**Driverless rice and wheat combine harvester**

**Who and why**
- Farms and contractors with small, soft fields and too few drivers at harvest. The machine cuts, threshes, cleans, stores and unloads with nobody aboard.
- A driver still takes it along the road, so it needs a seat and hand controls.

**Volume**
- 100 a year.

**Work targets**
- Cut at least 1.8 m wide. The running gear must stay on ground already cut.
- Clear 0.5 ha an hour in a 6 t/ha crop.
- Leave stubble of 100 mm. Lift the knife to 850 mm.
- Hold 0.8 m³ of grain before stopping to unload.
- Unload within 3 minutes on either side, 1.5 m clear of the machine, over a trailer wall 1.9 m high.

**Ground and travel**
- Mean ground pressure below 40 kPa with a full tank and a driver.
- Slopes of 10 degrees in any direction.
- 6 km/h between fields.

**Size and mass**
- Stowed, with everything that sticks out: 6.3 m long, 3.1 m wide, 3.0 m high.
- 3,400 kg empty.

**Duty**
- 300 hours a season for ten seasons, in dust, mud and wet straw.

**Safety**
- One push stops the machine, from the ground or from the seat, whatever the computer does.
- Nobody works under a raised header that would sink if its lift failed.

**Must fit**
- Cutting parts to ISO 5718 at 76.2 mm pitch, so that dealers' stock fits.
- 12 V electrics.
- Satellite steering needs a clear view of the sky.

**Maker**
- A sheet-metal and welding shop.
- It can plan and stock 400 kinds of piece, bought ones included.
- There is no money for press tools at this volume.

**Design reasoning**

**What the field asks for**

I plan for the loaded machine: about 3,900 kg of machine, 8.8 kN of wheat with the tank brim-full, and 1 kN of driver, together 48 kN. At 40 kPa that needs 1.2 m² on the ground. On a 10 degree slope the weight pulls back with 8.3 kN, and soft ground adds perhaps 5 kN. At 1 m/s that is 13 kW at the ground, or about 19 kW from the engine.

**Tracks inside the cut**

Four tyres with prints of 400 x 450 mm give 0.72 m², or 67 kPa. Wheels lose. Two rubber tracks 450 wide, with 1,650 mm between first and last roller, give 1.49 m² and 32 kPa.

The tracks' outer edges lie at 745 mm left and 955 mm right of the header's centre. The outermost guard fingers are at 990 mm, so both tracks run on stubble, with 35 mm to spare on the right.

Each side has seven cast rollers on stub axles outside a 60 x 140 x 6 box beam. An even share is 3.4 kN a roller. At the 25 mm journal's shoulder, 45 mm from the wheel's middle, that is 3,400 x 45 / 1,530 = 100 MPa. On a ridge one roller may carry its whole side, seven times this or 700 MPa. Hence 42CrMo4, which yields near 750 MPa. A side slope adds load, so the axle isn't shown to hold: its worst load must be worked out, and the journal thickened if needed.

The sprocket moves eight links of 90 mm a turn, an effective radius of 115 mm. At 1,500 N m each, two sprockets pull 26 kN in the lowest range, against 13 kN needed. In the top range the sprockets are rated for 167 rpm, which gives 2.0 m/s.

**Thresher left, grain right**

A cross drum with straw walkers needs some 2.5 m of walker behind the drum and takes the machine past 6.3 m. A lengthwise rotor threshes and separates in 1.47 m of toothed bar, so I take the rotor. At 600 rpm its teeth run at 19.5 m/s, 17 mm from the concave.

A tank over the rotor would put the grain above 2.05 m, which is bad on a side slope. Beside the thresher its centre lies near 1.46 m. The hopper's section up to the level switch is 0.70 m²; times 1.31 m, that is 0.92 m³. A spinning disc under the inlet throws grain to the far walls, and the switch halts the harvest.

**One engine, belts that never pull on it**

I choose a bought 72 kW diesel on rubber mounts. Pulleys on its flywheel would load crank and mounts. Instead a flexible coupling turns a 36 mm hexagon shaft between two bearings on the frame, which carries both driving pulleys. Five belt ribs at 11 kW pass 55 kW to the thresher, and three ribs serve the tracks. An electric actuator presses an idler into the thresher's belt as its clutch.

From the countershaft at 1,200 rpm, twin belts on the left wall drive feeder, fan, augers, sieve and chopper. Hexagon bars carry the torque without keyways.

**Header that swings about its own drive**

Feeder and header pivot on the feeder's top shaft, so belt and chain centres never change. With a separate pivot the chain to the header would tighten or slacken whenever the height changes.

One 63 mm ram lifts them. At 140 bar it pushes 43.6 kN on a lever of 0.58 to 0.61 m, which gives at least 25 kN m. A tonne at 1.6 m would need 16 kN m. From -9 to +17 degrees the knife goes from about 90 to 990 mm.

Twenty-six sections at 76.2 mm cut 1.98 m. A crank of 18.5 mm throw swings a lever of 309:150, which gives the 76 mm stroke. Auger and reel have friction clutches that slip at 400 N m.

**A reel that keeps its tines down**

Fixed bats would press laid crop down. Five tine bars with cranks follow a second frame set 60 mm off centre, so the tines always hang. That frame leaves only 18 mm to the right header side. The arms therefore have 45 mm top flanges, tied to the pivot bar by lugs. Sway on a 10 degree slope, play included, is estimated at 9 mm.

The second frame, the chain drive and its guard all hang on the right arm, so a flow divider keeps the two rams in step.

**Getting grain over the trailer**

One hydraulic motor drives tank, column and tube screws through three bevel boxes. At 600 rpm and 30% fill the 166 mm flights move 8.8 l/s, which empties 0.92 m³ in 105 s.

The tube bears on its rest with an estimated 950 N at 2.26 m, a moment of 2.1 kN m. Its 40 mm ram pushes 17.6 kN on a lever of 0.22 to 0.25 m, at least 3.8 kN m. Slewing on a 10 degree slope takes 0.37 kN m; the worm motor and ring gear give 0.48.

**Made without press tools**

Sheet is laser-cut and folded, and box tube is sawn; most of it is S235, the frame S355. Folds are straight, and corners are relieved. Rotor teeth and chopper comb are 450 HB wear steel. Rollers, idlers and pulleys are sand cast, because they are thick and round; so are the three steel elbows, round a core. Bar bearings are acetal and run dry. Housings for camera and controller are sintered PA12, which needs no mould.

To stay within 400 kinds, pieces are shared. One folded step serves as two boarding steps and the footrest, and one tension lug serves both tracks and three conveyors. Engine, transmission, rams, gearboxes, rolling bearings, belts, chains and all electronics but one circuit board are bought.

**Wires, hoses and the stop**

Looms follow the frame and run up inside the camera pole. The tube ram's hose hangs in a loop behind the column, which slewing takes up. Three stop buttons lie in series with one relay coil: one at the seat, and one on each side of the machine 1.4 m up. A single one beside the beacon would be 1.85 m up and out of reach from the right. Any one cuts the fuel, the valves and the motor bridges; the spring brake sets and the rams hold.

**Building and reaching it**

The frame is welded first, then come transmission, wheels, tracks and engine. The thresher is built aside with its feeder and lowered on, and the engine's belts go round. The header, built guards first and reel last, is hung next. The left wall's belts, covers, tank, column, tube and platform follow.

Hatches on wing screws open on dipstick, filters and turbocharger. With the outer bearing off, the belts leave through a forked cheek. Three red channels, stowed under the footrest, go over the header and reel rams' rods before anyone works below.

**Check against the brief**

- Cut width: met, 1.98 m. Tracks on cut ground: met running straight; crabbing on slopes to be tested, as one degree uses up the right track's 35 mm.
- 0.5 ha/h: to be tested. At 1 m/s the cut gives 0.71 ha/h before turns and unloading.
- Cutting height: met, about 90 to 990 mm. For the lowest cut the reel must first rise 3 degrees.
- Grain: to be tested. A heap level with the switch is 0.92 m³, but level with the disc's underside, 67 mm lower, only 0.85 against 0.8.
- Unloading in 3 minutes: to be tested.
- Unloading reach: met, about 1.65 m on the left, the worse side, with the tube raised 25 degrees as slewing requires. The skirt's lower edge is never below 2.12 m.
- Ground pressure: met, 32 kPa mean.
- Slopes: pull met, 26 kN against 13; grip on wet soil and stability to be tested.
- 6 km/h: met, 7.2.
- Seat and hand controls: met, as drawn. Work with nobody aboard: to be tested.
- Stowed size: met, 5.66 x 2.78 x 2.75 m over flap, mirror, spout and antennas.
- Mass: missed. The parts add up to about 3,900 kg, 500 over. I see no cheap way to shed that: will the buyer accept 3,900 kg, at which the ground pressure still holds?
- 3,000 hours: to be tested. The drive shaft's bearings are estimated at 3,400.
- Stop: missed. A button is in reach from the seat and from the ground on both sides, but nothing brakes the rotor, which coasts. The countershaft needs a spring-applied brake which the buttons' relay loop holds off, its torque still to be worked out for rotor and engine together, because the self-locking clutch stays engaged.
- Ram locks: drawn, but not shown to hold. The header's carries some 27 kN, and its channel is 40 mm wide inside against the rod's 35 mm eye, so its seat there must be worked out.
- ISO 5718 knife and 12 V: met.
- View of the sky: met. Straight on the platform's frame, at 2.20 m, both satellite antennas would stand 0.46 m below the precleaner's top and lower than the unloading tube. Two masts of 470 mm lift them to 2.67 m, above both. The tube, raised 25 degrees to slew, passes 0.3 m over them, and hides some sky only while the machine stands to unload.
- 400 kinds: not shown, 372 without looms and hoses. The model draws 400, but 28 of them come inside bought units; the 28 places left must take the brake and every stocked kind of loom and hose, still to be counted.

Two more points stay open. The reel turns at a fixed 54 rpm, so its bars move at 2.8 m/s, fast for a slow crawl, and may shatter ripe ears; it needs a slower or adjustable drive. With the reel fully down, its tines clear the auger by only 17 mm; their play must be worked out, and longer rams fitted if it takes that up.

The model that follows still lacks the brake. That holds up its release, and so do the open points above and the buyer's answer on mass.

design.py (build123d, millimetres) builds the pieces and their assembly, and ends with product, the parts list, where each made piece names the folder of its shop programs. Part 1 of 12:

FILE: design.py
"""Driverless tracked rice and wheat combine. x runs to the machine's left, y to the rear, z up from the ground.

Repeated and turned pieces have their own origin; one-off panels and members are drawn from the machine's datum.
"""

import math

from build123d import *


# ---------------------------------------------------------------- features that many pieces share

X, Y, Z = Vector(1, 0, 0), Vector(0, 1, 0), Vector(0, 0, 1)
CUT = Mode.SUBTRACT
FOOT = (Align.CENTER, Align.CENTER, Align.MIN)
HEX = 27  # drive shafts are bright hexagon bar, EN 10278 h11, across flats
HEAVY_HEX, INPUT_D = 36, 60  # the drive shaft, the countershaft and the end of the transmission's input; that input's journal
HEX_BORE = HEX + 0.25  # in welded hubs, and in bought sprockets and gearboxes
CLEAR = {6: 6.6, 8: 9, 12: 13.5}  # clearance holes, ISO 273 medium
RELIEF = 1.5  # where two flanges meet at a corner
EDGE_BREAK, LONG_EDGE = 0.3, 100  # the outer panels' cut edges are brushed to this chamfer


def side(x):
    """Sketch plane for (y, z) at x."""
    return Plane.YZ.offset(x)


def front(y):
    """Sketch plane for (x, z) at y; its normal points ahead."""
    return Plane.XZ.offset(-y)


def level(z):
    """Sketch plane for (x, y) at z."""
    return Plane.XY.offset(z)


def polar(r, degrees, centre=(0, 0)):
    return centre[0] + r * math.cos(math.radians(degrees)), centre[1] + r * math.sin(math.radians(degrees))


def rect(u0, u1, v0, v1, r=0):
    return [(u0, v0, r), (u1, v0, r), (u1, v1, r), (u0, v1, r)]


def facing(point, way, across=None):
    """A place whose z points along way. On a cross shaft, y points up."""
    way = Vector(way).normalized()
    return Plane(point, across or (X if abs(way.Z) > 0.99 else Z.cross(way)), way).location


def bolts(points, way):
    """Places of bolts whose heads bear at the points and look along way."""
    return [facing(p, way) for p in points]


def corners(points, radii, closed=False):
    """Lines through the points, each corner rounded by its radius."""
    points, turns = [Vector(p) for p in points], []
    for k, p in enumerate(points):
        if not radii[k] or not closed and k in (0, len(points) - 1):
            turns.append((p, None, p))
            continue
        back, on = (points[k - 1] - p).normalized(), (points[(k + 1) % len(points)] - p).normalized()
        half = math.acos(back.dot(on)) / 2
        reach = radii[k] / math.tan(half)
        turns.append((p + back * reach, p + (back + on).normalized() * (radii[k] / math.sin(half) - radii[k]), p + on * reach))
    edges = []
    for k, (start, middle, end) in enumerate(turns):
        if middle is not None:
            edges.append(Edge.make_three_point_arc(start, middle, end))
        if (closed or k < len(turns) - 1) and (turns[(k + 1) % len(turns)][0] - end).length > 1e-6:
            edges.append(Edge.make_line(end, turns[(k + 1) % len(turns)][0]))
    return edges


def sketch(plane, points):
    """A closed outline of (u, v) or (u, v, corner radius) on a plane."""
    return Face(Wire(corners([plane.from_local_coords(p[:2]) for p in points], [p[2] if len(p) > 2 else 0 for p in points], True)))


def plate(plane, points, t, mode=Mode.ADD):
    extrude(sketch(plane, points), abs(t), dir=plane.z_dir * math.copysign(1, t), mode=mode)


def windows(plane, outlines, t):
    extrude([sketch(plane, points) for points in outlines], abs(t), dir=plane.z_dir * math.copysign(1, t), mode=CUT)


def discs(plane, centres, d, t, mode=Mode.ADD):
    faces = [Face(Wire.make_circle(d / 2, Plane(plane.from_local_coords(c[:2]), plane.x_dir, plane.z_dir))) for c in centres]
    extrude(faces, abs(t), dir=plane.z_dir * math.copysign(1, t), mode=mode)


def drill(places, d, depth=14):
    """A hole under each bolt head."""
    add([Solid.make_cylinder(d / 2, depth, Plane(place.position, z_dir=-Plane(place).z_dir)) for place in places], mode=CUT)


def block(x0, x1, y0, y1, z0, z1, r=0, mode=Mode.ADD):
    solid = Solid.make_box(x1 - x0, y1 - y0, z1 - z0, Plane((x0, y0, z0)))
    add(solid.fillet(r, solid.edges()) if r else solid, mode=mode)


def rod(a, b, d, mode=Mode.ADD):
    add(Solid.make_cylinder(d / 2, (Vector(b) - Vector(a)).length, Plane(a, z_dir=Vector(b) - Vector(a))), mode=mode)


def turned(profile, mode=Mode.ADD):
    """A half section of (r, z) or (r, z, corner radius), revolved about z."""
    revolve(sketch(Plane.XZ, profile), Axis.Z, mode=mode)


def hexagon(across_flats):
    return [polar(across_flats / math.sqrt(3), 60 * k) for k in range(6)]


def box_tube(plane, u0, u1, v0, v1, wall, length):
    plate(plane, rect(u0, u1, v0, v1, 2 * wall), length)
    plate(plane, rect(u0 + wall, u1 - wall, v0 + wall, v1 - wall, wall), length, CUT)


def pipe(plane, centre, d, wall, length):
    discs(plane, [centre], d, length)
    discs(plane, [centre], d - 2 * wall, length, CUT)


def bent(points, radius, d, wall=0):
    """Rod or tube bent along the points."""
    path = Wire(corners(points, [radius] * len(points)))
    start = Plane(points[0], z_dir=Vector(points[1]) - Vector(points[0]))
    sweep(Face(Wire.make_circle(d / 2, start), [Wire.make_circle(d / 2 - wall, start)] if wall else []), path)


def bend_radius(t):
    """Inside radius that the brake gives a sheet."""
    return max(2, abs(t)) if abs(t) < 4 else 1.25 * abs(t)


def strip(plane, points, t, length):
    """Sheet folded along the points, which lie on one face; t > 0 puts the metal on their left. A third value is a rolled inside radius."""
    line = [Vector(p[:2]) for p in points]
    ways = [(b - a).normalized() for a, b in zip(line, line[1:])]
    near, far = [], []
    for p, given, before, after in zip(line, points, ways[:1] + ways, ways + ways[-1:]):
        shift = Z.cross(before + after) / (1 + before.dot(after)) * t
        r, inward = given[2] if len(given) > 2 else bend_radius(t), before.cross(after).Z * t > 0
        radii = (0, 0) if (before - after).length < 1e-9 else (r + abs(t), r) if inward else (r, r + abs(t))
        near.append((p.X, p.Y, radii[0]))
        far.append((p.X + shift.X, p.Y + shift.Y, radii[1]))
    plate(plane, near + far[::-1], length)


def folded(plane, points, t, flanges):
    """A sheet on the plane with flanges {edge number: (angle, depth or outline, its own flanges)}, sized to the sharp corners.

    The metal lies to the side of t; a positive angle folds to that side. A flange's outline is (along the edge, out from it),
    and leaves out the two ends of the edge. Gives the corners and the normal of each flat leaf.
    """
    leaves = []

    def setback(angle):
        return (bend_radius(t) + abs(t) * (angle > 0)) * math.tan(math.radians(abs(angle)) / 2)

    def leaf(rim, normal, own, root):
        leaves.append((rim, normal))
        count = len(rim)
        turn = math.copysign(1, sum((a.cross(b) for a, b in zip(rim, rim[1:] + rim[:1])), Vector()).dot(normal))
        ways = [(rim[(k + 1) % count] - rim[k]).normalized() for k in range(count)]
        outs = [way.cross(normal) * turn for way in ways]
        backs = [setback(own[k][0]) if k in own else root * (k == 0) for k in range(count)]
        flat = [rim[k] - outs[k] * backs[k] + ways[k] * ((backs[k] * outs[k].dot(outs[k - 1]) - backs[k - 1]) / ways[k].dot(outs[k - 1])) for k in range(count)]
        solids = [Solid.extrude(Face(Wire.make_polygon(flat)), normal * abs(t))]
        for k, (angle, shape, *more) in own.items():
            way, out = ways[k], outs[k]
            a, b = flat[k] + way * RELIEF * ((k - 1) % count in own), flat[(k + 1) % count] - way * RELIEF * ((k + 1) % count in own)
            centre = a + normal * (bend_radius(t) + abs(t) if angle > 0 else -bend_radius(t))
            hinge = Axis(centre, out.cross(normal) * math.copysign(1, angle))
            solids.append(Solid.revolve(Face(Wire.make_polygon([a, b, b + normal * abs(t), a + normal * abs(t)])), abs(angle), hinge))
            on, up = (v.rotate(Axis((0, 0, 0), hinge.direction), abs(angle)) for v in (out, normal))
            u0, u1, back = (a - rim[k]).dot(way), (b - rim[k]).dot(way), backs[k]
            beyond = shape if isinstance(shape, list) else [(u1, shape), (u0, shape)]
            solids += leaf([rim[k] + way * u + on * v for u, v in [(u0, back), (u1, back), *beyond]], up, {n + 1: f for n, f in more[0].items()} if more else {}, 0)
        return solids

    add(leaf([plane.from_local_coords(p[:2]) for p in points], plane.z_dir * math.copysign(1, t), flanges, 0))
    return leaves


def cut_edges(sheet, least=10):
    """The sharp edges of a sheet's outline and windows, but for round holes and what is shorter than least."""
    normals = {}
    for face in sheet.faces():
        for edge in face.edges():
            normals.setdefault(edge, []).append(face.normal_at(edge @ 0.5))
    return [edge for edge, sides in normals.items() if sides[0].dot(sides[-1]) < 0.5 and not edge.is_closed and edge.length > least]


def break_edges(edges, size):
    """A size of 0 leaves the sheet as the laser cuts it."""
    if size:
        chamfer(edges, size)


def strands(wheels, grow=0):
    """The straight runs of a band round wheels (u, v, r) that are listed anticlockwise: start, end and outward normal of each.

    A wheel that lies on the band's back has a negative radius.
    """
    runs = []
    for a, b in zip(wheels, wheels[1:] + wheels[:1]):
        span = Vector(b[0] - a[0], b[1] - a[1])
        out = span.normalized().rotate(Axis.Z, -math.degrees(math.acos((a[2] - b[2]) / span.length)))
        runs.append((Vector(a[:2]) + out * (a[2] + grow), Vector(b[:2]) + out * (b[2] + grow), out))
    return runs


def loop(plane, wheels, grow=0):
    """The closed line of that band."""
    runs, edges = strands(wheels, grow), []
    for (start, end, out), (again, _, next_out), wheel in zip(runs, runs[1:] + runs[:1], wheels[1:] + wheels[:1]):
        half = math.degrees(math.atan2(out.cross(next_out).Z, out.dot(next_out))) % 360 / 2 - 180 * (wheel[2] < 0)
        middle = Vector(wheel[:2]) + out.rotate(Axis.Z, half) * (wheel[2] + grow)
        start, end, middle, again = (plane.from_local_coords(p) for p in (start, end, middle, again))
        edges += [Edge.make_line(start, end), Edge.make_three_point_arc(end, middle, again)]
    return Wire(edges)


def band(x, wheels, inside, outside, width, mode=Mode.ADD):
    extrude(Face(loop(side(x), wheels, outside), [loop(side(x), wheels, inside)]), width, dir=X, mode=mode)


def flighting(bore, d, t, pitch, turns, left=False):
    """A helical flight about z from z = 0."""
    path = Edge.make_helix(pitch, pitch * turns, (bore + d) / 4, lefthand=left)
    sweep(sketch(Plane.XZ, rect(bore / 2, d / 2, -t / 2, t / 2)), path, is_frenet=True)


def gear(module, teeth, backlash=0.4):
    """Outline of an involute spur gear of 20 degrees, a tooth on +x."""
    pitch = module * teeth / 2
    base, root = pitch * math.cos(math.radians(20)), pitch - 1.25 * module

    def half(r):
        roll = math.acos(min(1, base / r))
        return math.degrees((math.pi * module - backlash) / (4 * pitch) + math.tan(math.radians(20)) - math.radians(20) - math.tan(roll) + roll)

    radii = [root, pitch - module / 2, pitch, pitch + module / 2, pitch + module]
    flank = [(r, -half(r)) for r in radii] + [(r, half(r)) for r in radii[::-1]]
    return [polar(r, a + 360 * k / teeth) for k in range(teeth) for r, a in flank]


# ---------------------------------------------------------------- bolts, bearings, shafts and wheels used all over

BOLT_HEADS = {6: (10, 6.6, 14.2), 8: (13, 8.1, 18), 12: (18, 11.5, 26.6)}  # DIN 6921: across flats, height, flange
NUT_HOLE, BOSS_D = {6: 8.7, 8: 10.5, 12: 17}, {6: 12, 8: 16}  # holes for self-clinching nuts in sheet, and for bosses in tube
CLINCH_NUTS = {6: (11, 4, 0.9), 8: (12.7, 5.5, 1.4), 12: (20.6, 8.5, 3)}  # diameter, height, shank
UNIT_BOLTS, UNIT_FLANGE, UNIT_HEIGHT = 117, 14, 40  # UCFL206 housing
# flange units: hexagon, bolts apart, body radius, inner ring, height
UNIT, HEAVY_UNIT = (HEX, UNIT_BOLTS, 40, 39.7, UNIT_HEIGHT), (HEAVY_HEX, 144, 50, 51.7, 51)  # UCFL206, UCFL208
PAD_T = 12
TAKE_UP, TAKE_UP_HALF = 20, 68  # a conveyor's bearing plates slide so far along their y: two links of chain
TAKE_UP_HOLES = [(u, v) for u in (-66, 66) for v in (-35, 35 + TAKE_UP)]
JACK_SCREW = facing((0, -UNIT[2] - 100, 20), -Y)  # it pushes the bearing's housing
HUB_D, HUB_L, HUB_SCREW = 55.8, 30, 19
SET_SCREW_L, RING_SCREW, SPROCKET_SCREW, LIMITER_SCREW = 16, 35.5, 16, -15.5  # set screws go in with thread lock; the hexagon carries the torque
GROOVE_PITCH, GROOVE_DATUM, GROOVE_DEPTH, GROOVE_FLANK = 19, 7, 14, math.tan(math.radians(19))  # section SPB, ISO 4183
PULLEY_HUBS, PULLEY_NECK = {HEX: HUB_D, HEAVY_HEX: 70}, 20
IDLER_R, IDLER_ARM, BELT_BACK = 62.5, 120, 6
IDLER_W, TENSIONER_H = 64, 81  # one tensioner serves all belts: on a pad, or on two pillars
SHORT_PILLAR, LONG_PILLAR, PILLAR_HOLE = 52, 145, 20.2  # for a height between these, a pillar is welded through a hole
RIDER_R, RIDER_W = 30, 28  # the shoe of a chain's sprung tensioner
CHAIN_PITCH, CHAIN_ROLLER, CHAIN_INSIDE, CHAIN_PLATE = 19.05, 12, 11.7, 16  # 12B-1, ISO 606


def make_flange_bolt(d, length):
    flats, height, flange = BOLT_HEADS[d]
    with BuildPart() as bolt:
        turned([(0, -length), (d / 2, -length), (d / 2, 0), (flange / 2, 0), (flange / 2, 0.15 * d), (flats / 2, 0.3 * d), (0, 0.3 * d)])
        plate(level(0.15 * d), hexagon(flats), height - 0.15 * d)
    return bolt.part


def make_wing_screw(length):
    """M6, DIN 316."""
    wings = [(s * u, v, r) for s in SIDES for u, v, r in ((5, 2, 0), (17, 9, 3), (15, 18, 3), (4, 7, 0))[::s]]
    with BuildPart() as screw:
        turned([(0, -length), (3, -length), (3, 0), (6.5, 0), (5, 8), (0, 8)])
        plate(front(1.25), wings, 2.5)
    return screw.part


def make_set_screw(d, length):
    with BuildPart() as screw:
        discs(level(0), [(0, 0)], d, -length)
        plate(level(0), hexagon(d / 2), -0.4 * d, CUT)
    return screw.part


def make_thin_nut(d, across_flats, height):
    with BuildPart() as nut:
        plate(level(0), hexagon(across_flats), height)
        discs(level(0), [(0, 0)], d, height, CUT)
    return nut.part


def make_washer(bore, d, t):
    with BuildPart() as washer:
        pipe(level(0), (0, 0), d, (d - bore) / 2, t)
    return washer.part


def make_clinch_nut(d):
    body, height, shank = CLINCH_NUTS[d]
    with BuildPart() as nut:
        turned([(d / 2, -shank), (NUT_HOLE[d] / 2, -shank), (NUT_HOLE[d] / 2, 0), (body / 2, 0), (body / 2, height), (d / 2, height)])
    return nut.part


def make_thread_boss(d):
    """Welded into a tube's wall; the seam fills its chamfer and is dressed flush."""
    r, chamfer_leg = BOSS_D[d] / 2, d / 4
    with BuildPart() as boss:
        turned([(d / 2, 0), (r - chamfer_leg, 0), (r, chamfer_leg), (r, 2 * d), (d / 2, 2 * d)])
    return boss.part


def make_grommet(hole, bore, t):
    """The panel, t thick, lies under z = 0; the inner lip is a cone, to push through."""
    r, lip = hole / 2, hole / 2 + 2.5
    with BuildPart() as grommet:
        turned([(bore / 2, 2), (lip, 2, 0.8), (lip, 0), (r, 0), (r, -t), (r + 1.5, -t), (r + 1.5, -t - 1.5), (r - 0.5, -t - 4), (bore / 2, -t - 4)])
    return grommet.part


def make_blanking_plug(hole, t):
    r = hole / 2
    with BuildPart() as plug:
        turned([(0, 3), (r + 6, 3, 1), (r + 6, 0), (r, 0), (r, -t), (r + 2, -t), (r, -t - 3), (r - 4, -t - 3), (r - 4, -1), (0, -1)])
    return plug.part


def behind(places, grip):
    """Places of the nuts or bosses for bolts that clamp so much."""
    return [place * Pos(0, 0, -grip) * Rot(180, 0, 0) for place in places]


def make_bearing_pad():
    _, span, r, _, _ = UNIT
    with BuildPart() as pad:
        plate(level(0), rect(-span / 2 - 23.5, span / 2 + 23.5, -r - 6, r + 6, 25), PAD_T)
        discs(level(0), [(0, 0)], 70.4, PAD_T, CUT)
        discs(level(0), [(-span / 2, 0), (span / 2, 0)], 12, PAD_T, CUT)
    return pad.part


def make_heavy_pad():
    """For a bearing of the countershaft, or for the rotor's gearbox."""
    with BuildPart() as pad:
        plate(level(0), rect(-90, 90, -110, 110, 15), PAD_T)
        discs(level(0), [(0, 0)], 70.4, PAD_T, CUT)
        discs(level(0), [(s * HEAVY_UNIT[1] / 2, 0) for s in SIDES] + ROTOR_BOX_HOLES, 12, PAD_T, CUT)
    return pad.part


def make_take_up_plate():
    with BuildPart() as slide:
        plate(level(0), rect(-82, 82, -TAKE_UP_HALF, TAKE_UP_HALF, 10), PAD_T)
        discs(level(0), [(0, 0)], 44, PAD_T, CUT)
        discs(level(0), [(-UNIT_BOLTS / 2, 0), (UNIT_BOLTS / 2, 0)], 12, PAD_T, CUT)
        for u, v in TAKE_UP_HOLES:
            slot(level(0), (u, v - TAKE_UP), (u, v), 8.5, PAD_T)
    return slide.part


def take_up_bolts(seat):
    return [seat * Pos(u, v, PAD_T) for u, v in TAKE_UP_HOLES]


def take_up_holes(seat, t):
    """In the wall under a take-up plate."""
    slot(Plane(seat), (0, 0), (0, TAKE_UP), 44, -t)
    discs(Plane(seat), TAKE_UP_HOLES, NUT_HOLE[6], -t, CUT)


def make_bearing_housing(unit=UNIT):
    _, span, r, ring, height = unit
    ends, top, bore = [(-span / 2, 0, 15.5), (0, 0, r), (span / 2, 0, 15.5), (0, 0, r)], height - 9, ring / 2 + 0.05
    with BuildPart() as housing:
        extrude(Face(loop(level(0), ends)), UNIT_FLANGE, dir=Z)
        turned([(0, UNIT_FLANGE), (r - 2, UNIT_FLANGE), (r - 4, top), (r - 12, top), (r - 12, top - 4), (0, top - 4)])
        turned([(0, 0), (r - 6, 0), (r - 6, 9), (bore, 9), (bore, top), (0, top)], CUT)
        discs(level(0), [ends[0], ends[2]], 14, UNIT_FLANGE, CUT)
    return housing.part


def ring_screw_at(unit):
    return unit[4] - UNIT_HEIGHT + RING_SCREW


def make_bearing_ring(unit=UNIT):
    flats, _, _, d, height = unit
    with BuildPart() as ring:
        discs(level(2), [(0, 0)], d, height - 2)
        plate(level(0), hexagon(flats + 0.1), height, CUT)
        rod((0, 0, ring_screw_at(unit)), (0, d, ring_screw_at(unit)), 6, CUT)
    return ring.part


def on_pad(pad, lift=0):
    return pad * Pos(0, 0, PAD_T + lift)


def ring_on(pad, lift=0):
    return facing(on_pad(pad, lift).position, Plane(pad).z_dir)


def unit_bolts(pad, lift=0, unit=UNIT):
    return [on_pad(pad, lift) * Pos(s * unit[1] / 2, 0, UNIT_FLANGE) for s in (-1, 1)]


def hex_shaft(length, across_flats=HEX):
    with BuildPart() as shaft:
        plate(level(0), hexagon(across_flats), length)
    return shaft.part


def set_screw_in(hub, at=HUB_SCREW, length=SET_SCREW_L, shaft=HEX):
    return hub * facing((0, shaft / 2 + length, at), Y)


def make_hex_hub():
    r = HUB_D / 2
    with BuildPart() as hub:
        turned([(0, 0), (r, 0), (r, HUB_L - 1), (r - 1, HUB_L), (0, HUB_L)])
        plate(level(0), hexagon(HEX_BORE), HUB_L, CUT)
        rod((0, 0, HUB_SCREW), (0, r, HUB_SCREW), 8, CUT)
    return hub.part


def pulley_half_width(grooves):
    return 12.5 + GROOVE_PITCH * (grooves - 1) / 2


def pulley_screw(grooves):
    return pulley_half_width(grooves) + 10


def pulley_web(d, grooves, shaft, stock=0):
    """The cast pockets between hub and rim of the larger pulleys."""
    face, inner, outer = pulley_half_width(grooves) + stock, PULLEY_HUBS[shaft] / 2 + 9 + grooves, d / 2 - GROOVE_DEPTH - 10
    for s in (-1, 1) * (d > 150):
        turned([(inner - (face - 5) / 8, s * face), (inner, s * 5, 4), (outer, s * 5, 4), (outer + (face - 5) / 8, s * face)], CUT)


def pulley(d, grooves, shaft=HEX, neck=PULLEY_NECK):
    """V-pulley of datum diameter d, its belts centred on z = 0, its hub toward +z."""
    half, top, floor, hub = pulley_half_width(grooves), d / 2 + 3.5, d / 2 - GROOVE_DEPTH, PULLEY_HUBS[shaft] / 2
    rim = []
    for k in range(grooves):
        z = (k - (grooves - 1) / 2) * GROOVE_PITCH
        wide, narrow = GROOVE_DATUM + 3.5 * GROOVE_FLANK, GROOVE_DATUM - GROOVE_DEPTH * GROOVE_FLANK
        rim += [(top, z - wide), (floor, z - narrow), (floor, z + narrow), (top, z + wide)]
    with BuildPart() as wheel:
        turned([(0, -half), (top, -half), *rim, (top, half), (hub, half), (hub, half + neck - 1), (hub - 1, half + neck), (0, half + neck)])
        pulley_web(d, grooves, shaft)
        plate(level(-half), hexagon(shaft + 0.1), 2 * half + neck, CUT)
        if neck == PULLEY_NECK:
            rod((0, 0, pulley_screw(grooves)), (0, hub, pulley_screw(grooves)), 8, CUT)
    return wheel.part


def make_pulley_120():
    return pulley(120, 2)


def make_pulley_180():
    return pulley(180, 2)


def make_pulley_280():
    return pulley(280, 2)


def make_travel_pulley():
    return pulley(TRAVEL_PULLEY_D, 3, HEAVY_HEX)


def make_engine_main_pulley():
    return pulley(125, MAIN_RIBS, HEAVY_HEX)


def make_main_pulley():
    return pulley(250, MAIN_RIBS, HEAVY_HEX)


def make_feed_drive_pulley():
    return pulley(120, 2, HEAVY_HEX)


def make_fan_drive_pulley():
    """It lies between the countershaft's bearing and the feed drive pulley."""
    return pulley(180, 2, HEAVY_HEX, 2)


def belt_drive(x, driver, d_driver, driven, d_driven, ribs, along=0.5, push=25):
    """Plane, wheels and ribs of a drive. Every shaft turns about +x, so the run that leaves the driver is the slack one; the idler pushes it in."""
    start, end, out = strands([(*driver, d_driver / 2), (*driven, d_driven / 2)])[0]
    idler = start + (end - start) * along + out * (IDLER_R + BELT_BACK - push)
    return x, [(*driver, d_driver / 2), (idler.X, idler.Y, -IDLER_R - BELT_BACK), (*driven, d_driven / 2)], ribs


def v_belt(x, wheels, ribs):
    """A banded, cogged narrow belt of section XPB."""
    start, end, out = strands(wheels)[0]
    wide, narrow = GROOVE_DATUM + 4 * GROOVE_FLANK, GROOVE_DATUM - 9 * GROOVE_FLANK
    section = [(h, (k - (ribs - 1) / 2) * GROOVE_PITCH + w) for k in range(ribs) for h, w in ((4, -wide), (-9, -narrow), (-9, narrow), (4, wide))]
    section += [(BELT_BACK, section[-1][1]), (BELT_BACK, section[0][1])]
    with BuildPart() as belt:
        sweep(sketch(Plane((x, start.X, start.Y), (0, out.X, out.Y), (0, *tuple(end - start)[:2])), section), loop(side(x), wheels))
    return belt.part


def idler_place(drive, degrees):
    """On the idler's axis, with x toward its arm's pivot or its actuator."""
    return Plane((drive[0], *drive[1][1][:2]), (0, *polar(1, degrees)), X).location


def tensioner_on(foot_x, drive, degrees):
    return Pos(foot_x + TENSIONER_H - drive[0], 0, 0) * idler_place(drive, degrees)


def tensioner_bolts(place, lift=10.5):
    return [place * Pos(IDLER_ARM, dy, lift - TENSIONER_H) for dy in (-34, 34)]


def make_tensioner(height, width):
    """A rubber-sprung arm whose foot lies so far under the belt's plane; the idler, so wide, turns on z."""
    arm_face = -width / 2 - 3
    with BuildPart() as arm:
        plate(level(-height), rect(IDLER_ARM - 22, IDLER_ARM + 22, -46, 46, 10), 10.5)
        plate(level(-height), rect(IDLER_ARM - 18, IDLER_ARM + 18, -18, 18, 5), height + arm_face)
        plate(level(arm_face), rect(-18, IDLER_ARM + 18, -18, 18, 17), -8)
        discs(level(arm_face), [(0, 0)], 17, width + 6)
        discs(level(-height), [(IDLER_ARM, -34), (IDLER_ARM, 34)], CLEAR[8], 10.5, CUT)
    return arm.part


def make_belt_idler(width):
    with BuildPart() as wheel:
        pipe(level(-width / 2), (0, 0), 2 * IDLER_R, IDLER_R - 8.55, width)
    return wheel.part


def slot(plane, a, b, d, t):
    extrude(Face(loop(plane, [(*tuple(p)[:2], d / 2) for p in (a, b)])), abs(t), dir=plane.z_dir * math.copysign(1, t), mode=CUT)


def pitch_radius(teeth):
    return CHAIN_PITCH / 2 / math.sin(math.pi / teeth)


def sprocket_teeth(teeth, z):
    """A roller's seat lies on +x."""
    r, seat, flank = pitch_radius(teeth), CHAIN_ROLLER / 2 + 0.02, math.radians(24)
    deep = seat / math.sin(flank)
    gap = [(r + 5, -(deep + 5) * math.tan(flank), 0), (r - deep, 0, seat), (r + 5, (deep + 5) * math.tan(flank), 0)]
    plate(level(z - 5.5), [(*tuple(Vector(u, v).rotate(Axis.Z, 360 * k / teeth))[:2], f) for k in range(teeth) for u, v, f in gap], 11)


def make_sprocket(teeth):
    with BuildPart() as sprocket:
        sprocket_teeth(teeth, 0)
        discs(level(0), [(0, 0)], 54, 25)
        plate(level(-6), hexagon(HEX_BORE), 32, CUT)
        rod((0, 0, SPROCKET_SCREW), (0, 27, SPROCKET_SCREW), 8, CUT)
    return sprocket.part


def make_slip_sprocket(teeth):
    """A torque limiter: disc springs and a nut press the sprocket between two linings on the hub's flange. Drawn as one piece."""
    with BuildPart() as limiter:
        sprocket_teeth(teeth, 0)
        turned([(0, -22.5), (63.5, -22.5), (63.5, -8.5), (62, -8.5), (62, 8.5), (63.5, 8.5), (63.5, 13.5), (58, 13.5), (58, 17), (38, 21.5), (32, 21.5), (32, 37), (0, 37)])
        plate(level(21.5), hexagon(80), 12)
        plate(level(-23), hexagon(HEX_BORE), 61, CUT)
        rod((0, 0, LIMITER_SCREW), (0, 64, LIMITER_SCREW), 8, CUT)
    return limiter.part


def chain_wheels(sprockets, rider=None):
    """Two sprockets (centre, teeth, the way that the hub points), and the shoe that lies so far along the slack run and pushes it in so far."""
    wheels = [(*centre, pitch_radius(teeth)) for centre, teeth, _ in sprockets]
    if rider:
        (start, end, out), r = strands(wheels)[0], RIDER_R + CHAIN_PLATE / 2
        shoe = start + (end - start) * rider[0] + out * (r - rider[1])
        wheels.insert(1, (shoe.X, shoe.Y, -r))
    return wheels


def chain_links(x, sprockets, every=1, rider=None):
    """Roller chain in the plane x round those wheels; its link plates are two bands."""
    wheels = chain_wheels(sprockets, rider)
    for start in (x - CHAIN_INSIDE / 2 - 4, x + CHAIN_INSIDE / 2):
        band(start, wheels, -CHAIN_PLATE / 2, CHAIN_PLATE / 2, 4)
    runs, pitch = strands(wheels), every * CHAIN_PITCH
    free = [tuple(a + (b - a).normalized() * (k * pitch))[:2] for a, b, _ in runs for k in range(int((b - a).length / pitch))]
    rollers = [p for p in free if all(math.dist(p, w[:2]) > w[2] + 13 for w in wheels)]
    for (centre, teeth, hand), (_, _, on_at), (_, _, off_at) in zip(sprockets, (runs[-1], runs[-2]), (runs[0], runs[-1])):
        first, last = (math.degrees(math.atan2(out.Y, out.X)) for out in (on_at, off_at))
        rollers += [polar(pitch_radius(teeth), a, centre) for k in range(teeth) for a in [360 * k / teeth + 90 - 90 * hand] if (a - first) % 360 < (last - first) % 360]
    discs(side(x - CHAIN_INSIDE / 2), rollers, CHAIN_ROLLER, CHAIN_INSIDE)


def roller_chain(x, *sprockets, rider=None):
    with BuildPart() as chain:
        chain_links(x, sprockets, rider=rider)
    return chain.part


def make_chain_tensioner():
    """The belts' rubber-sprung arm, with a fixed polyethylene shoe in place of the idler."""
    with BuildPart() as tensioner:
        add(make_tensioner(TENSIONER_H, RIDER_W))
        discs(level(-RIDER_W / 2), [(0, 0)], 2 * RIDER_R - 0.1, RIDER_W)
    return tensioner.part


# Rams: bore, rod, tube, pin, eye, eye width, closed length, stroke
HEADER_RAM = (63, 35, 75, 30, 60, 35, 525, 300)
REEL_RAM = (32, 20, 42, 16, 32, 20, 340, 175)  # closed, it keeps the tines 25 mm from the guards and 17 mm from the auger
TUBE_RAM = (40, 25, 50, 20, 40, 25, 425, 250)
FLAG_T = 8
PISTON_L = 26


def ram_eye(size, way):
    pin, eye, width = size[3:6]
    discs(front(width / 2), [(0, 0)], eye, width)
    block(*sorted((0, way * (eye / 2 + 14))), -width / 2, width / 2, -0.4 * eye, 0.4 * eye)
    discs(front(width / 2), [(0, 0)], pin + 0.2, width, CUT)


def make_ram_barrel(size):
    bore, shaft, tube, _, eye, _, closed, stroke = size
    neck, mouth = eye / 2 + 12, closed - eye / 2 - 16
    with BuildPart() as barrel:
        ram_eye(size, 1)
        rod((neck, 0, 0), (mouth, 0, 0), tube)
        discs(level(0), [(neck + 24, 0), (mouth - 50, 0)], 22, tube / 2 + 10)
        rod((neck + 14, 0, 0), (neck + 14 + PISTON_L + stroke, 0, 0), bore, CUT)
        rod((neck + 14, 0, 0), (mouth, 0, 0), shaft + 0.1, CUT)
    return barrel.part


def make_ram_rod(size):
    """Its eye lies at the origin, its piston toward -x."""
    bore, shaft, _, _, eye, _, closed, stroke = size
    tail = eye / 2 + 26 - closed
    with BuildPart() as piston_rod:
        ram_eye(size, -1)
        rod((tail, 0, 0), (-eye / 2 - 4, 0, 0), shaft)
        rod((tail, 0, 0), (tail + PISTON_L, 0, 0), bore - 0.1)
    return piston_rod.part


def ram_places(base, eye, pin_axis):
    """Places of a ram's barrel and rod between two pins."""
    way = (Vector(eye) - Vector(base)).normalized()
    return [Plane(p, way, way.cross(Vector(pin_axis))).location for p in (base, eye)]


def flag_reach(pin):
    """From a ram's pin to the bolt that holds its flag."""
    return pin / 2 + 14


def flag_bolts(pins, d):
    return [place * Pos(0, -flag_reach(d), FLAG_T) for place in pins]


def ram_lug(pin, height):
    """A lug that stands on y = 0 with its hole at the height."""
    with BuildPart() as lug:
        plate(level(0), [(-1.5 * pin, 0), (1.5 * pin, 0), (pin, height + pin, 0.8 * pin), (-pin, height + pin, 0.8 * pin)], 12)
        discs(level(0), [(0, height)], pin + 0.3, 12, CUT)
        discs(level(0), [(0, height - flag_reach(pin))], 8, 12, CUT)
    return lug.part


def ram_pin(d, grip):
    """A flag pin: the flag lies on z = 0, and keeps it from turning and from walking out."""
    r, eye, tip = d / 2, d / 2 + 7, -flag_reach(d) - 10
    with BuildPart() as pin:
        turned([(0, -grip - 3), (r - 2, -grip - 3), (r, -grip - 1), (r, FLAG_T + 2), (r - 1, FLAG_T + 3), (0, FLAG_T + 3)])
        plate(level(0), [(-eye, eye, 0.8 * eye), (-eye, -eye / 2, eye), (-9, tip, 6), (9, tip, 6), (eye, -eye / 2, eye), (eye, eye, 0.8 * eye)], FLAG_T)
        discs(level(0), [(0, -flag_reach(d))], CLEAR[8], FLAG_T, CUT)
    return pin.part


def make_circlip(groove, width, t):
    """DIN 471, sprung into its groove."""
    r = groove / 2
    with BuildPart() as clip:
        discs(level(0), [(0, 0.2 * width)], groove + 1.6 * width, t)
        plate(level(0), rect(-6, 6, 0.5 - r - 1.5 * width, -0.6 * r, 1), t)
        discs(level(0), [(0, 0)], groove, t, CUT)
        discs(level(0), [(x, -r - 0.5 * width) for x in (-4, 4)], 2, t, CUT)
        block(-2, 2, -groove, 0, 0, t, mode=CUT)
    return clip.part


def stand_off(length):
    with BuildPart() as pillar:
        discs(level(0), [(0, 0)], 20, length)
        discs(level(length), [(0, 0)], 8, -22, CUT)
    return pillar.part


# ---------------------------------------------------------------- undercarriage and frame

MIDDLE, GAUGE = -105, 1250
TRACK_W, TRACK_PITCH, CARCASS, TREAD, TRACK_GROOVE = 450, 90, 30, 40, 20
ROLLER_R, ROLLER_W, ROLLER_STEP, ROLLER_FIRST, ROLLER_COUNT = 85, 130, 275, -190, 7
ROLLER_Z = TREAD + CARCASS + ROLLER_R
ROLLER_YS = [ROLLER_FIRST + k * ROLLER_STEP for k in range(ROLLER_COUNT)]
CARRIER, SPROCKET, IDLER, WHEEL_R = (900, 390), (-500, 355), (1760, 235), 100
BEAM_IN, BEAM_W, BEAM_Z0, BEAM_Z1, BEAM_Y0, BEAM_Y1, BEAM_WALL = 85, 60, 105, 245, -235, 1600, 6
CROSS_YS, CROSS_TOP, BEARER_YS, BEARER_Z = (400, 1300), 325, (400, 1300, 2200), 580
RAIL_Z, DECK, DECK_T = 680, 760, 6
RAIL_XS, RAIL_Y0, RAIL_Y1 = (-1090, -470), -640, 2620
THRESHER_RAIL_XS, THRESHER_RAIL_Y1 = (5, 745), 2380
POST_XS = (-440, 250)
SIDES = (1, -1)  # left, right
# bearings: bore, outside, width; their outer faces lie BEARING_SPAN from the wheel's middle
ROLLER_BEARING, IDLER_BEARING, BEARING_SPAN = (25, 52, 15), (40, 80, 18), 45  # 6205, 6208
SPROCKET_T, SPROCKET_BOLT_R, IDLER_HUB = 25, 55, 114
AXLE_FACE = SPROCKET[0] + 55
TRANSMISSION_IN = (-330, 720)


def track_x(s, inward=0):
    return MIDDLE + s * (GAUGE / 2 - inward)


def beam_x(s):
    return track_x(s, BEAM_IN + BEAM_W / 2)


def wheel_at(s, centre):
    return facing((track_x(s), *centre), X * s)


TRACK_WHEELS = [(*SPROCKET, WHEEL_R), (ROLLER_YS[0], ROLLER_Z, ROLLER_R), (ROLLER_YS[-1], ROLLER_Z, ROLLER_R), (*IDLER, WHEEL_R), (*CARRIER, ROLLER_R)]
TRACK_LINKS = round(loop(side(0), TRACK_WHEELS, CARCASS / 2).length / TRACK_PITCH)
ROLLERS = [wheel_at(s, c) for s in SIDES for c in [*((y, ROLLER_Z) for y in ROLLER_YS), CARRIER]]
IDLERS = [wheel_at(s, IDLER) for s in SIDES]
SPROCKETS = [wheel_at(s, SPROCKET) for s in SIDES]
GUIDE_YS = (ROLLER_YS[1] + ROLLER_STEP / 2, ROLLER_YS[4] + ROLLER_STEP / 2)
GUIDE_BOLTS = bolts([(beam_x(s), y + dy, BEAM_Z0 - 6) for s in SIDES for y in GUIDE_YS for dy in (-22, 22)], -Z)
SLIDE_T, SLIDE_Y0, SLIDE_BOLT_YS, SLIDE_Z = 40, 1190, (1240, 1310, 1500), 212  # two plates; a skid turn pulls the idler with 26 kN
SLIDE_BOLTS = [facing((track_x(s, BEAM_IN + BEAM_W + SLIDE_T), y, SLIDE_Z), -X * s) for s in SIDES for y in SLIDE_BOLT_YS]
TENSION_Y, TENSION_X = 1125, BEAM_IN + BEAM_W + SLIDE_T / 2
TENSION_BOLTS = bolts([(track_x(s, TENSION_X), SLIDE_Y0 - 100, SLIDE_Z) for s in SIDES], -Y)
AXLE_BOLTS = bolts([(beam_x(s) + dx, AXLE_FACE - 15, SPROCKET[1] + dz) for s in SIDES for dx in (-30, 30) for dz in (-58, 58)], -Y)
SPROCKET_BOLTS = [place * Pos(*polar(SPROCKET_BOLT_R, 60 * k), SPROCKET_T / 2) for place in SPROCKETS for k in range(6)]


def make_track_beam():
    with BuildPart() as beam:
        box_tube(front(BEAM_Y1), -BEAM_W / 2, BEAM_W / 2, BEAM_Z0, BEAM_Z1, BEAM_WALL, BEAM_Y1 - BEAM_Y0)
        discs(side(-BEAM_W / 2), [(y, ROLLER_Z) for y in ROLLER_YS], 32, BEAM_W, CUT)
        discs(level(BEAM_Z0), [(0, bolt.position.Y) for bolt in GUIDE_BOLTS[:4]], BOSS_D[8], BEAM_WALL, CUT)
        discs(side(-BEAM_W / 2), [(y, SLIDE_Z) for y in SLIDE_BOLT_YS], 25, BEAM_W, CUT)
    return beam.part


def make_cross_beam():
    with BuildPart() as beam:
        box_tube(side(track_x(-1, BEAM_IN)), -60, 60, BEAM_Z1, CROSS_TOP, 6, GAUGE - 2 * BEAM_IN)
    return beam.part


def make_frame_post():
    with BuildPart() as post:
        box_tube(level(CROSS_TOP), -30, 30, -40, 40, 5, BEARER_Z - CROSS_TOP)
    return post.part


def make_carrier_post():
    with BuildPart() as post:
        box_tube(level(BEAM_Z1), -BEAM_W / 2, BEAM_W / 2, -50, 50, BEAM_WALL, CARRIER[1] + 40 - BEAM_Z1)
        discs(side(-BEAM_W / 2), [(0, CARRIER[1])], 32, BEAM_W, CUT)
    return post.part


def make_axle_cheek():
    with BuildPart() as cheek:
        plate(side(-5), [(AXLE_FACE + 20, SPROCKET[1] - 70), (BEAM_Y0 - 30, BEAM_Z1), (60, BEAM_Z1), (60, BEAM_Z1 + 40, 20), (BEAM_Y0, SPROCKET[1] + 70, 60), (AXLE_FACE + 20, SPROCKET[1] + 70)], 10)
    return cheek.part


def make_axle_plate():
    with BuildPart() as face:
        plate(front(AXLE_FACE + 20), rect(-52, 52, SPROCKET[1] - 80, SPROCKET[1] + 80, 8), 20)
        discs(front(AXLE_FACE + 20), [(dx, SPROCKET[1] + dz) for dx in (-30, 30) for dz in (-58, 58)], 12, 20, CUT)
    return face.part


def make_bearer():
    with BuildPart() as bearer:
        box_tube(side(RAIL_XS[0] - 30), -50, 50, BEARER_Z, RAIL_Z, 6, THRESHER_RAIL_XS[1] - RAIL_XS[0] + 60)
    return bearer.part


def make_long_rail():
    with BuildPart() as rail:
        box_tube(front(RAIL_Y1), -25, 25, RAIL_Z, DECK, 5, RAIL_Y1 - RAIL_Y0)
        drill(bolts([(0, y, DECK) for y in TANK_FOOT_YS], Z), BOSS_D[8])
    return rail.part


def make_under_rail():
    """Between two bearers; it deepens the long rail, which carries the tank out behind the tracks."""
    with BuildPart() as rail:
        box_tube(front(-50), -25, 25, BEARER_Z, RAIL_Z, 5, BEARER_YS[1] - BEARER_YS[0] - 100)
    return rail.part


def make_thread_boss_m12():
    with BuildPart() as boss:
        pipe(level(-BEAM_W / 2), (0, 0), 25, 6.5, BEAM_W)
    return boss.part


def make_thresher_rail():
    with BuildPart() as rail:
        box_tube(front(THRESHER_RAIL_Y1), -25, 25, RAIL_Z, DECK, 5, THRESHER_RAIL_Y1 - BEARER_YS[0] + 50)
        drill(bolts([(0, y, DECK) for y in THRESHER_FOOT_YS], Z), BOSS_D[8])
    return rail.part


def axle(root, bore, groove_d, groove_w):
    """Stub axle along z from the corners of its root and seal land; the wheel's middle is z = 0. The groove is that of DIN 471."""
    r, end = bore / 2, BEARING_SPAN + groove_w
    with BuildPart() as stub:
        turned([*root, (root[-1][0] - 1, -BEARING_SPAN), (r, -BEARING_SPAN), (r, BEARING_SPAN), (groove_d / 2, BEARING_SPAN), (groove_d / 2, end), (r, end), (r, end + 3), (r - 1, end + 4), (0, end + 4)])
    return stub.part


def make_roller_axle():
    root = -BEAM_IN - BEAM_W - 3
    return axle([(0, root), (14.95, root), (15.95, root + 1), (15.95, -BEARING_SPAN - 1)], ROLLER_BEARING[0], 23.9, 1.3)


def make_idler_axle():
    root, step = -BEAM_IN - BEAM_W - SLIDE_T - 3, -IDLER_HUB / 2 - 3
    return axle([(0, root), (29, root), (30, root + 1), (30, step - 5), (24.95, step), (24.95, -BEARING_SPAN - 1)], IDLER_BEARING[0], 37.5, 1.85)


def wheel_bore(half, bearing):
    """From the outer mouth to the inner one: cap and bearing, the spacing rib, bearing and seal. The seats are N7, drawn at their nominal size."""
    r, rib = bearing[1] / 2, BEARING_SPAN - bearing[2]
    return [(r + 1, half), (r, half - 1), (r, rib), (r - 4, rib), (r - 4, -rib), (r, -rib), (r, 1 - half), (r + 1, -half)]


def roller_waist(stock=0):
    """The gap in which the track's lugs run."""
    flank = 36 + (ROLLER_R + stock - 46) * 0.18
    return [(ROLLER_R + stock, -flank), (46, -36, 6), (46, 36, 6), (ROLLER_R + stock, flank)]


def make_track_roller():
    half = ROLLER_W / 2
    with BuildPart() as roller:
        turned([(ROLLER_R - 1, -half), (ROLLER_R, 1 - half), *roller_waist(), (ROLLER_R, half - 1), (ROLLER_R - 1, half), *wheel_bore(half, ROLLER_BEARING)])
    return roller.part


def idler_outside(stock=0):
    r, end = WHEEL_R, IDLER_HUB / 2 + stock
    return [(54 - stock / 21, -end), (56, -15, 6), (r - 0.5, -15, 3), (r, 0), (r - 0.5, 15, 3), (56, 15, 6), (54 - stock / 21, end)]


def make_track_idler():
    with BuildPart() as idler:
        turned(idler_outside() + wheel_bore(IDLER_HUB / 2, IDLER_BEARING))
    return idler.part


def race_d(bearing):
    return round(bearing[0] + 0.32 * (bearing[1] - bearing[0]), 1)


def make_bearing_inner(bearing):
    with BuildPart() as ring:
        pipe(level(0), (0, 0), race_d(bearing), (race_d(bearing) - bearing[0]) / 2, bearing[2])
    return ring.part


def make_bearing_outer(bearing):
    seal, r, width = race_d(bearing) / 2 + 0.05, bearing[1] / 2, bearing[2]
    with BuildPart() as ring:
        turned([(seal, 0.3), (r - 4, 0.3), (r - 4, 0), (r, 0), (r, width), (r - 4, width), (r - 4, width - 0.3), (seal, width - 0.3)])
    return ring.part


def make_mud_seal(shaft, bore):
    with BuildPart() as seal:
        pipe(level(0), (0, 0), bore, (bore - shaft + 0.1) / 2, 7)
    return seal.part


def make_hub_cap(bore):
    r = bore / 2
    with BuildPart() as cap:
        turned([(r - 2, 0), (r, 0), (r, 7), (0, 7), (0, 5), (r - 2, 5)])
    return cap.part


def make_idler_slide():
    y, z, t = *IDLER, SLIDE_T / 2
    with BuildPart() as slide:
        plate(side(-t / 2), [(SLIDE_Y0, SLIDE_Z - 34, 5), (y + 55, SLIDE_Z - 34, 50), (y + 55, z + 55, 50), (1560, z + 55, 100), (1410, SLIDE_Z + 31, 100), (SLIDE_Y0, SLIDE_Z + 31, 5)], t)
        discs(side(-t / 2), [IDLER], 60.2, t, CUT)
        windows(side(-t / 2), [rect(at - 25, at + 25, SLIDE_Z - 7.5, SLIDE_Z + 7.5, 7.5) for at in SLIDE_BOLT_YS], t)
    return slide.part


def make_tension_lug():
    with BuildPart() as lug:
        plate(front(TENSION_Y), rect(-SLIDE_T / 2, SLIDE_T / 2, SLIDE_Z - 34, SLIDE_Z + 20), -25)
        discs(front(TENSION_Y), [(0, SLIDE_Z)], 12, -25, CUT)
    return lug.part


def make_track_guide():
    """The tongue runs between the track's lugs at x = 0; its tab lies under the beam toward -x."""
    with BuildPart() as guide:
        folded(level(BEAM_Z0), rect(-BEAM_IN - BEAM_W + 5, 3, -42, 42), -6, {1: (90, [(84, 15), (190, 15), (200, 21), (175, 32), (-91, 32), (-116, 21), (-106, 15), (0, 15)])})
        discs(level(BEAM_Z0), [(-BEAM_IN - BEAM_W / 2, dy) for dy in (-22, 22)], CLEAR[8], -6, CUT)
    return guide.part


def make_drive_sprocket():
    tip, step = WHEEL_R + TRACK_GROOVE, 45
    tooth = [(tip - 32, -14, 14), (tip, -4.5, 0), (tip, 4.5, 0), (tip - 32, 14, 14)]
    with BuildPart() as sprocket:
        plate(level(-SPROCKET_T / 2), [(*polar(r, a + k * step), f) for k in range(8) for r, a, f in tooth], SPROCKET_T)
        discs(level(-SPROCKET_T / 2), [(0, 0)], 60.4, SPROCKET_T, CUT)
        discs(level(-SPROCKET_T / 2), [polar(SPROCKET_BOLT_R, 60 * k) for k in range(6)], CLEAR[12], SPROCKET_T, CUT)
    return sprocket.part

def make_rubber_track():
    """A steel core crosses the middle at each link; the sprocket's teeth work in the pockets between the cores."""
    path, leaving = loop(side(0), TRACK_WHEELS, CARCASS / 2), strands(TRACK_WHEELS)[0][2]
    phase = (0.5 - math.degrees(math.atan2(leaving.Y, leaving.X)) / 45) % 1
    centre, treads, lugs = Vector(0, 600, 300), [], []
    for k in range(TRACK_LINKS):
        at, way = path @ ((k + phase) / TRACK_LINKS), path % ((k + phase) / TRACK_LINKS)
        out = way.cross(X) * math.copysign(1, way.cross(X).dot(at - centre))
        high = TREAD + 1 if k % 2 else TREAD / 2
        across = Plane(at + out * (CARCASS / 2 - 1) - X * TRACK_W / 2, out.cross(X), X)
        treads.append(Solid.extrude(sketch(across, [(-24, -4), (24, -4), (8, high), (-8, high)]), X * TRACK_W))
        lug = sketch(across.offset(TRACK_W / 2), [(-16, 4 - CARCASS), (16, 4 - CARCASS), (9, -CARCASS - 24), (-9, -CARCASS - 24)])
        lugs += [Solid.extrude(lug.moved(Pos(x, 0, 0)), X * 20) for x in (-38, 18)]
        lugs.append(Solid.extrude(sketch(across.offset(TRACK_W / 2 - 17.5), [(-17, 0.5 - CARCASS), (17, 0.5 - CARCASS), (20, -6), (-20, -6)]), X * 35))
    with BuildPart() as track:
        band(-TRACK_W / 2, TRACK_WHEELS, -1, CARCASS, TRACK_W)  # the wheels sink a millimetre into the rubber
        band(-17, TRACK_WHEELS, -2, TRACK_GROOVE, 34, CUT)
        add(treads + lugs)
    return track.part


def make_transmission():
    y, z = SPROCKET
    with BuildPart() as case:
        extrude(Face(loop(side(-430), [(y, z, 105), (-250, 430, 110), (-330, 640, 70)])), 130, dir=X)
        extrude(Face(loop(side(-300), [(y, z, 100), (-260, 420, 100), (-400, 480, 80)])), 260, dir=X)
        block(-435, -300, TRANSMISSION_IN[0] - 150, TRANSMISSION_IN[0] + 90, 620, 810, 15)  # pump and motor
        rod((-370, -420, 810), (-370, -420, 890), 60)  # swash plate stepper
        rod((-40, -260, 420), (30, -260, 420), 150)  # parking brake
        rod((track_x(-1, 42), y, z), (track_x(1, 42), y, z), 84)
        for s in SIDES:
            block(beam_x(s) - 48, beam_x(s) + 48, AXLE_FACE - 15, AXLE_FACE, z - 76, z + 76)
            block(beam_x(s) - 48, beam_x(s) + 48, y, AXLE_FACE - 15, z - 30, z + 30)
            rod((track_x(s, 42), y, z), (track_x(s, 200), y, z), 50.1, CUT)
        rod((-300, *TRANSMISSION_IN), (-380, *TRANSMISSION_IN), INPUT_D + 0.1, CUT)
        drill(AXLE_BOLTS, CLEAR[12], 15)
    return case.part


def make_half_shaft():
    face = -SPROCKET_T / 2
    with BuildPart() as shaft:
        turned([(0, -199.9), (25, -199.9), (25, -41.8), (45, -41.8), (45, face - 18), (72, face - 18), (72, face), (30, face), (30, 17), (28, 19), (0, 19)])
        discs(level(face), [polar(SPROCKET_BOLT_R, 60 * k) for k in range(6)], 12, -18, CUT)
    return shaft.part


def make_transmission_input():
    shoulder = TRAVEL_BELT_X - pulley_half_width(3) + 300
    with BuildPart() as shaft:
        discs(level(shoulder), [(0, 0)], INPUT_D, -79.9 - shoulder)
        plate(level(shoulder), hexagon(HEAVY_HEX), 104 - shoulder)
    return shaft.part


# ---------------------------------------------------------------- engine bay

DECK_TOP = DECK + DECK_T
CRANK = (270, 950)
ENGINE_X0, ENGINE_X1, FLYWHEEL_X = -960, -374, -404
TURBO, TURBO_SPIGOT = (-470, CRANK[0] + 205, 1330), 55  # the compressor's face, and its inlet's length
TRAVEL_BELT_X, MAIN_BELT_X, MAIN_RIBS = -250, -100, 5  # a rib passes 11 kW from the engine: 55 kW to the thresher, 33 kW to the tracks
TRAVEL_PULLEY_D = 150
TRAVEL_BELT = belt_drive(TRAVEL_BELT_X, CRANK, TRAVEL_PULLEY_D, TRANSMISSION_IN, TRAVEL_PULLEY_D, 3, 0.75, 110)
TRAVEL_TENSIONER = tensioner_on(TRAVEL_BELT_X - TENSIONER_H, TRAVEL_BELT, 25)
# Both driving pulleys lie on a shaft of their own, between two bearings on the frame. A flexible coupling turns it, so no belt pulls on the crank or the rubber mounts.
DRIVE_CHEEK_XS = (-346, -44)
DRIVE_SEATS = [facing((x, *CRANK), X) for x in DRIVE_CHEEK_XS]
FLYWHEEL = facing((FLYWHEEL_X, *CRANK), X)
COUPLING_L, COUPLING_FLANGE, COUPLING_SCREW, DRIVE_SHAFT_X = 52, 8, 42, FLYWHEEL_X + 6
COUPLING_BORE = HEAVY_HEX + 0.4  # the bar slides in as drawn; the set screw takes up the play
COUPLING_BOLTS = [Pos(*polar(111, 45 * k), COUPLING_FLANGE) for k in range(8)]  # SAE J620 size 7.5
CHEEK_HALF = 105
# The travel belt runs in a box of a fixed back and a lid; the main belt's guard closes the gap between platform and thresher.
BELT_BOX_X, BELT_BOX_PILLARS = TRAVEL_BELT_X - TENSIONER_H, [(80, 860), (-250, 930), (100, 1030)]
BELT_GUARD_X, BELT_GUARD_Y = BELT_BOX_X + LONG_PILLAR + 2, 150
BELT_BOX = [(BELT_GUARD_Y - 3, 790), (-300, 622), (-425, 820), (-160, 1066)]
BELT_GUARD_SIDE, BELT_GUARD_PILLAR = 32, (310, 850)
BELT_GUARD_BOLTS = bolts([(-168, BELT_GUARD_Y, z) for z in (1230, 1500)], -Y)
HEADER_LOOM = (60, 1300)  # where it passes the platform's side
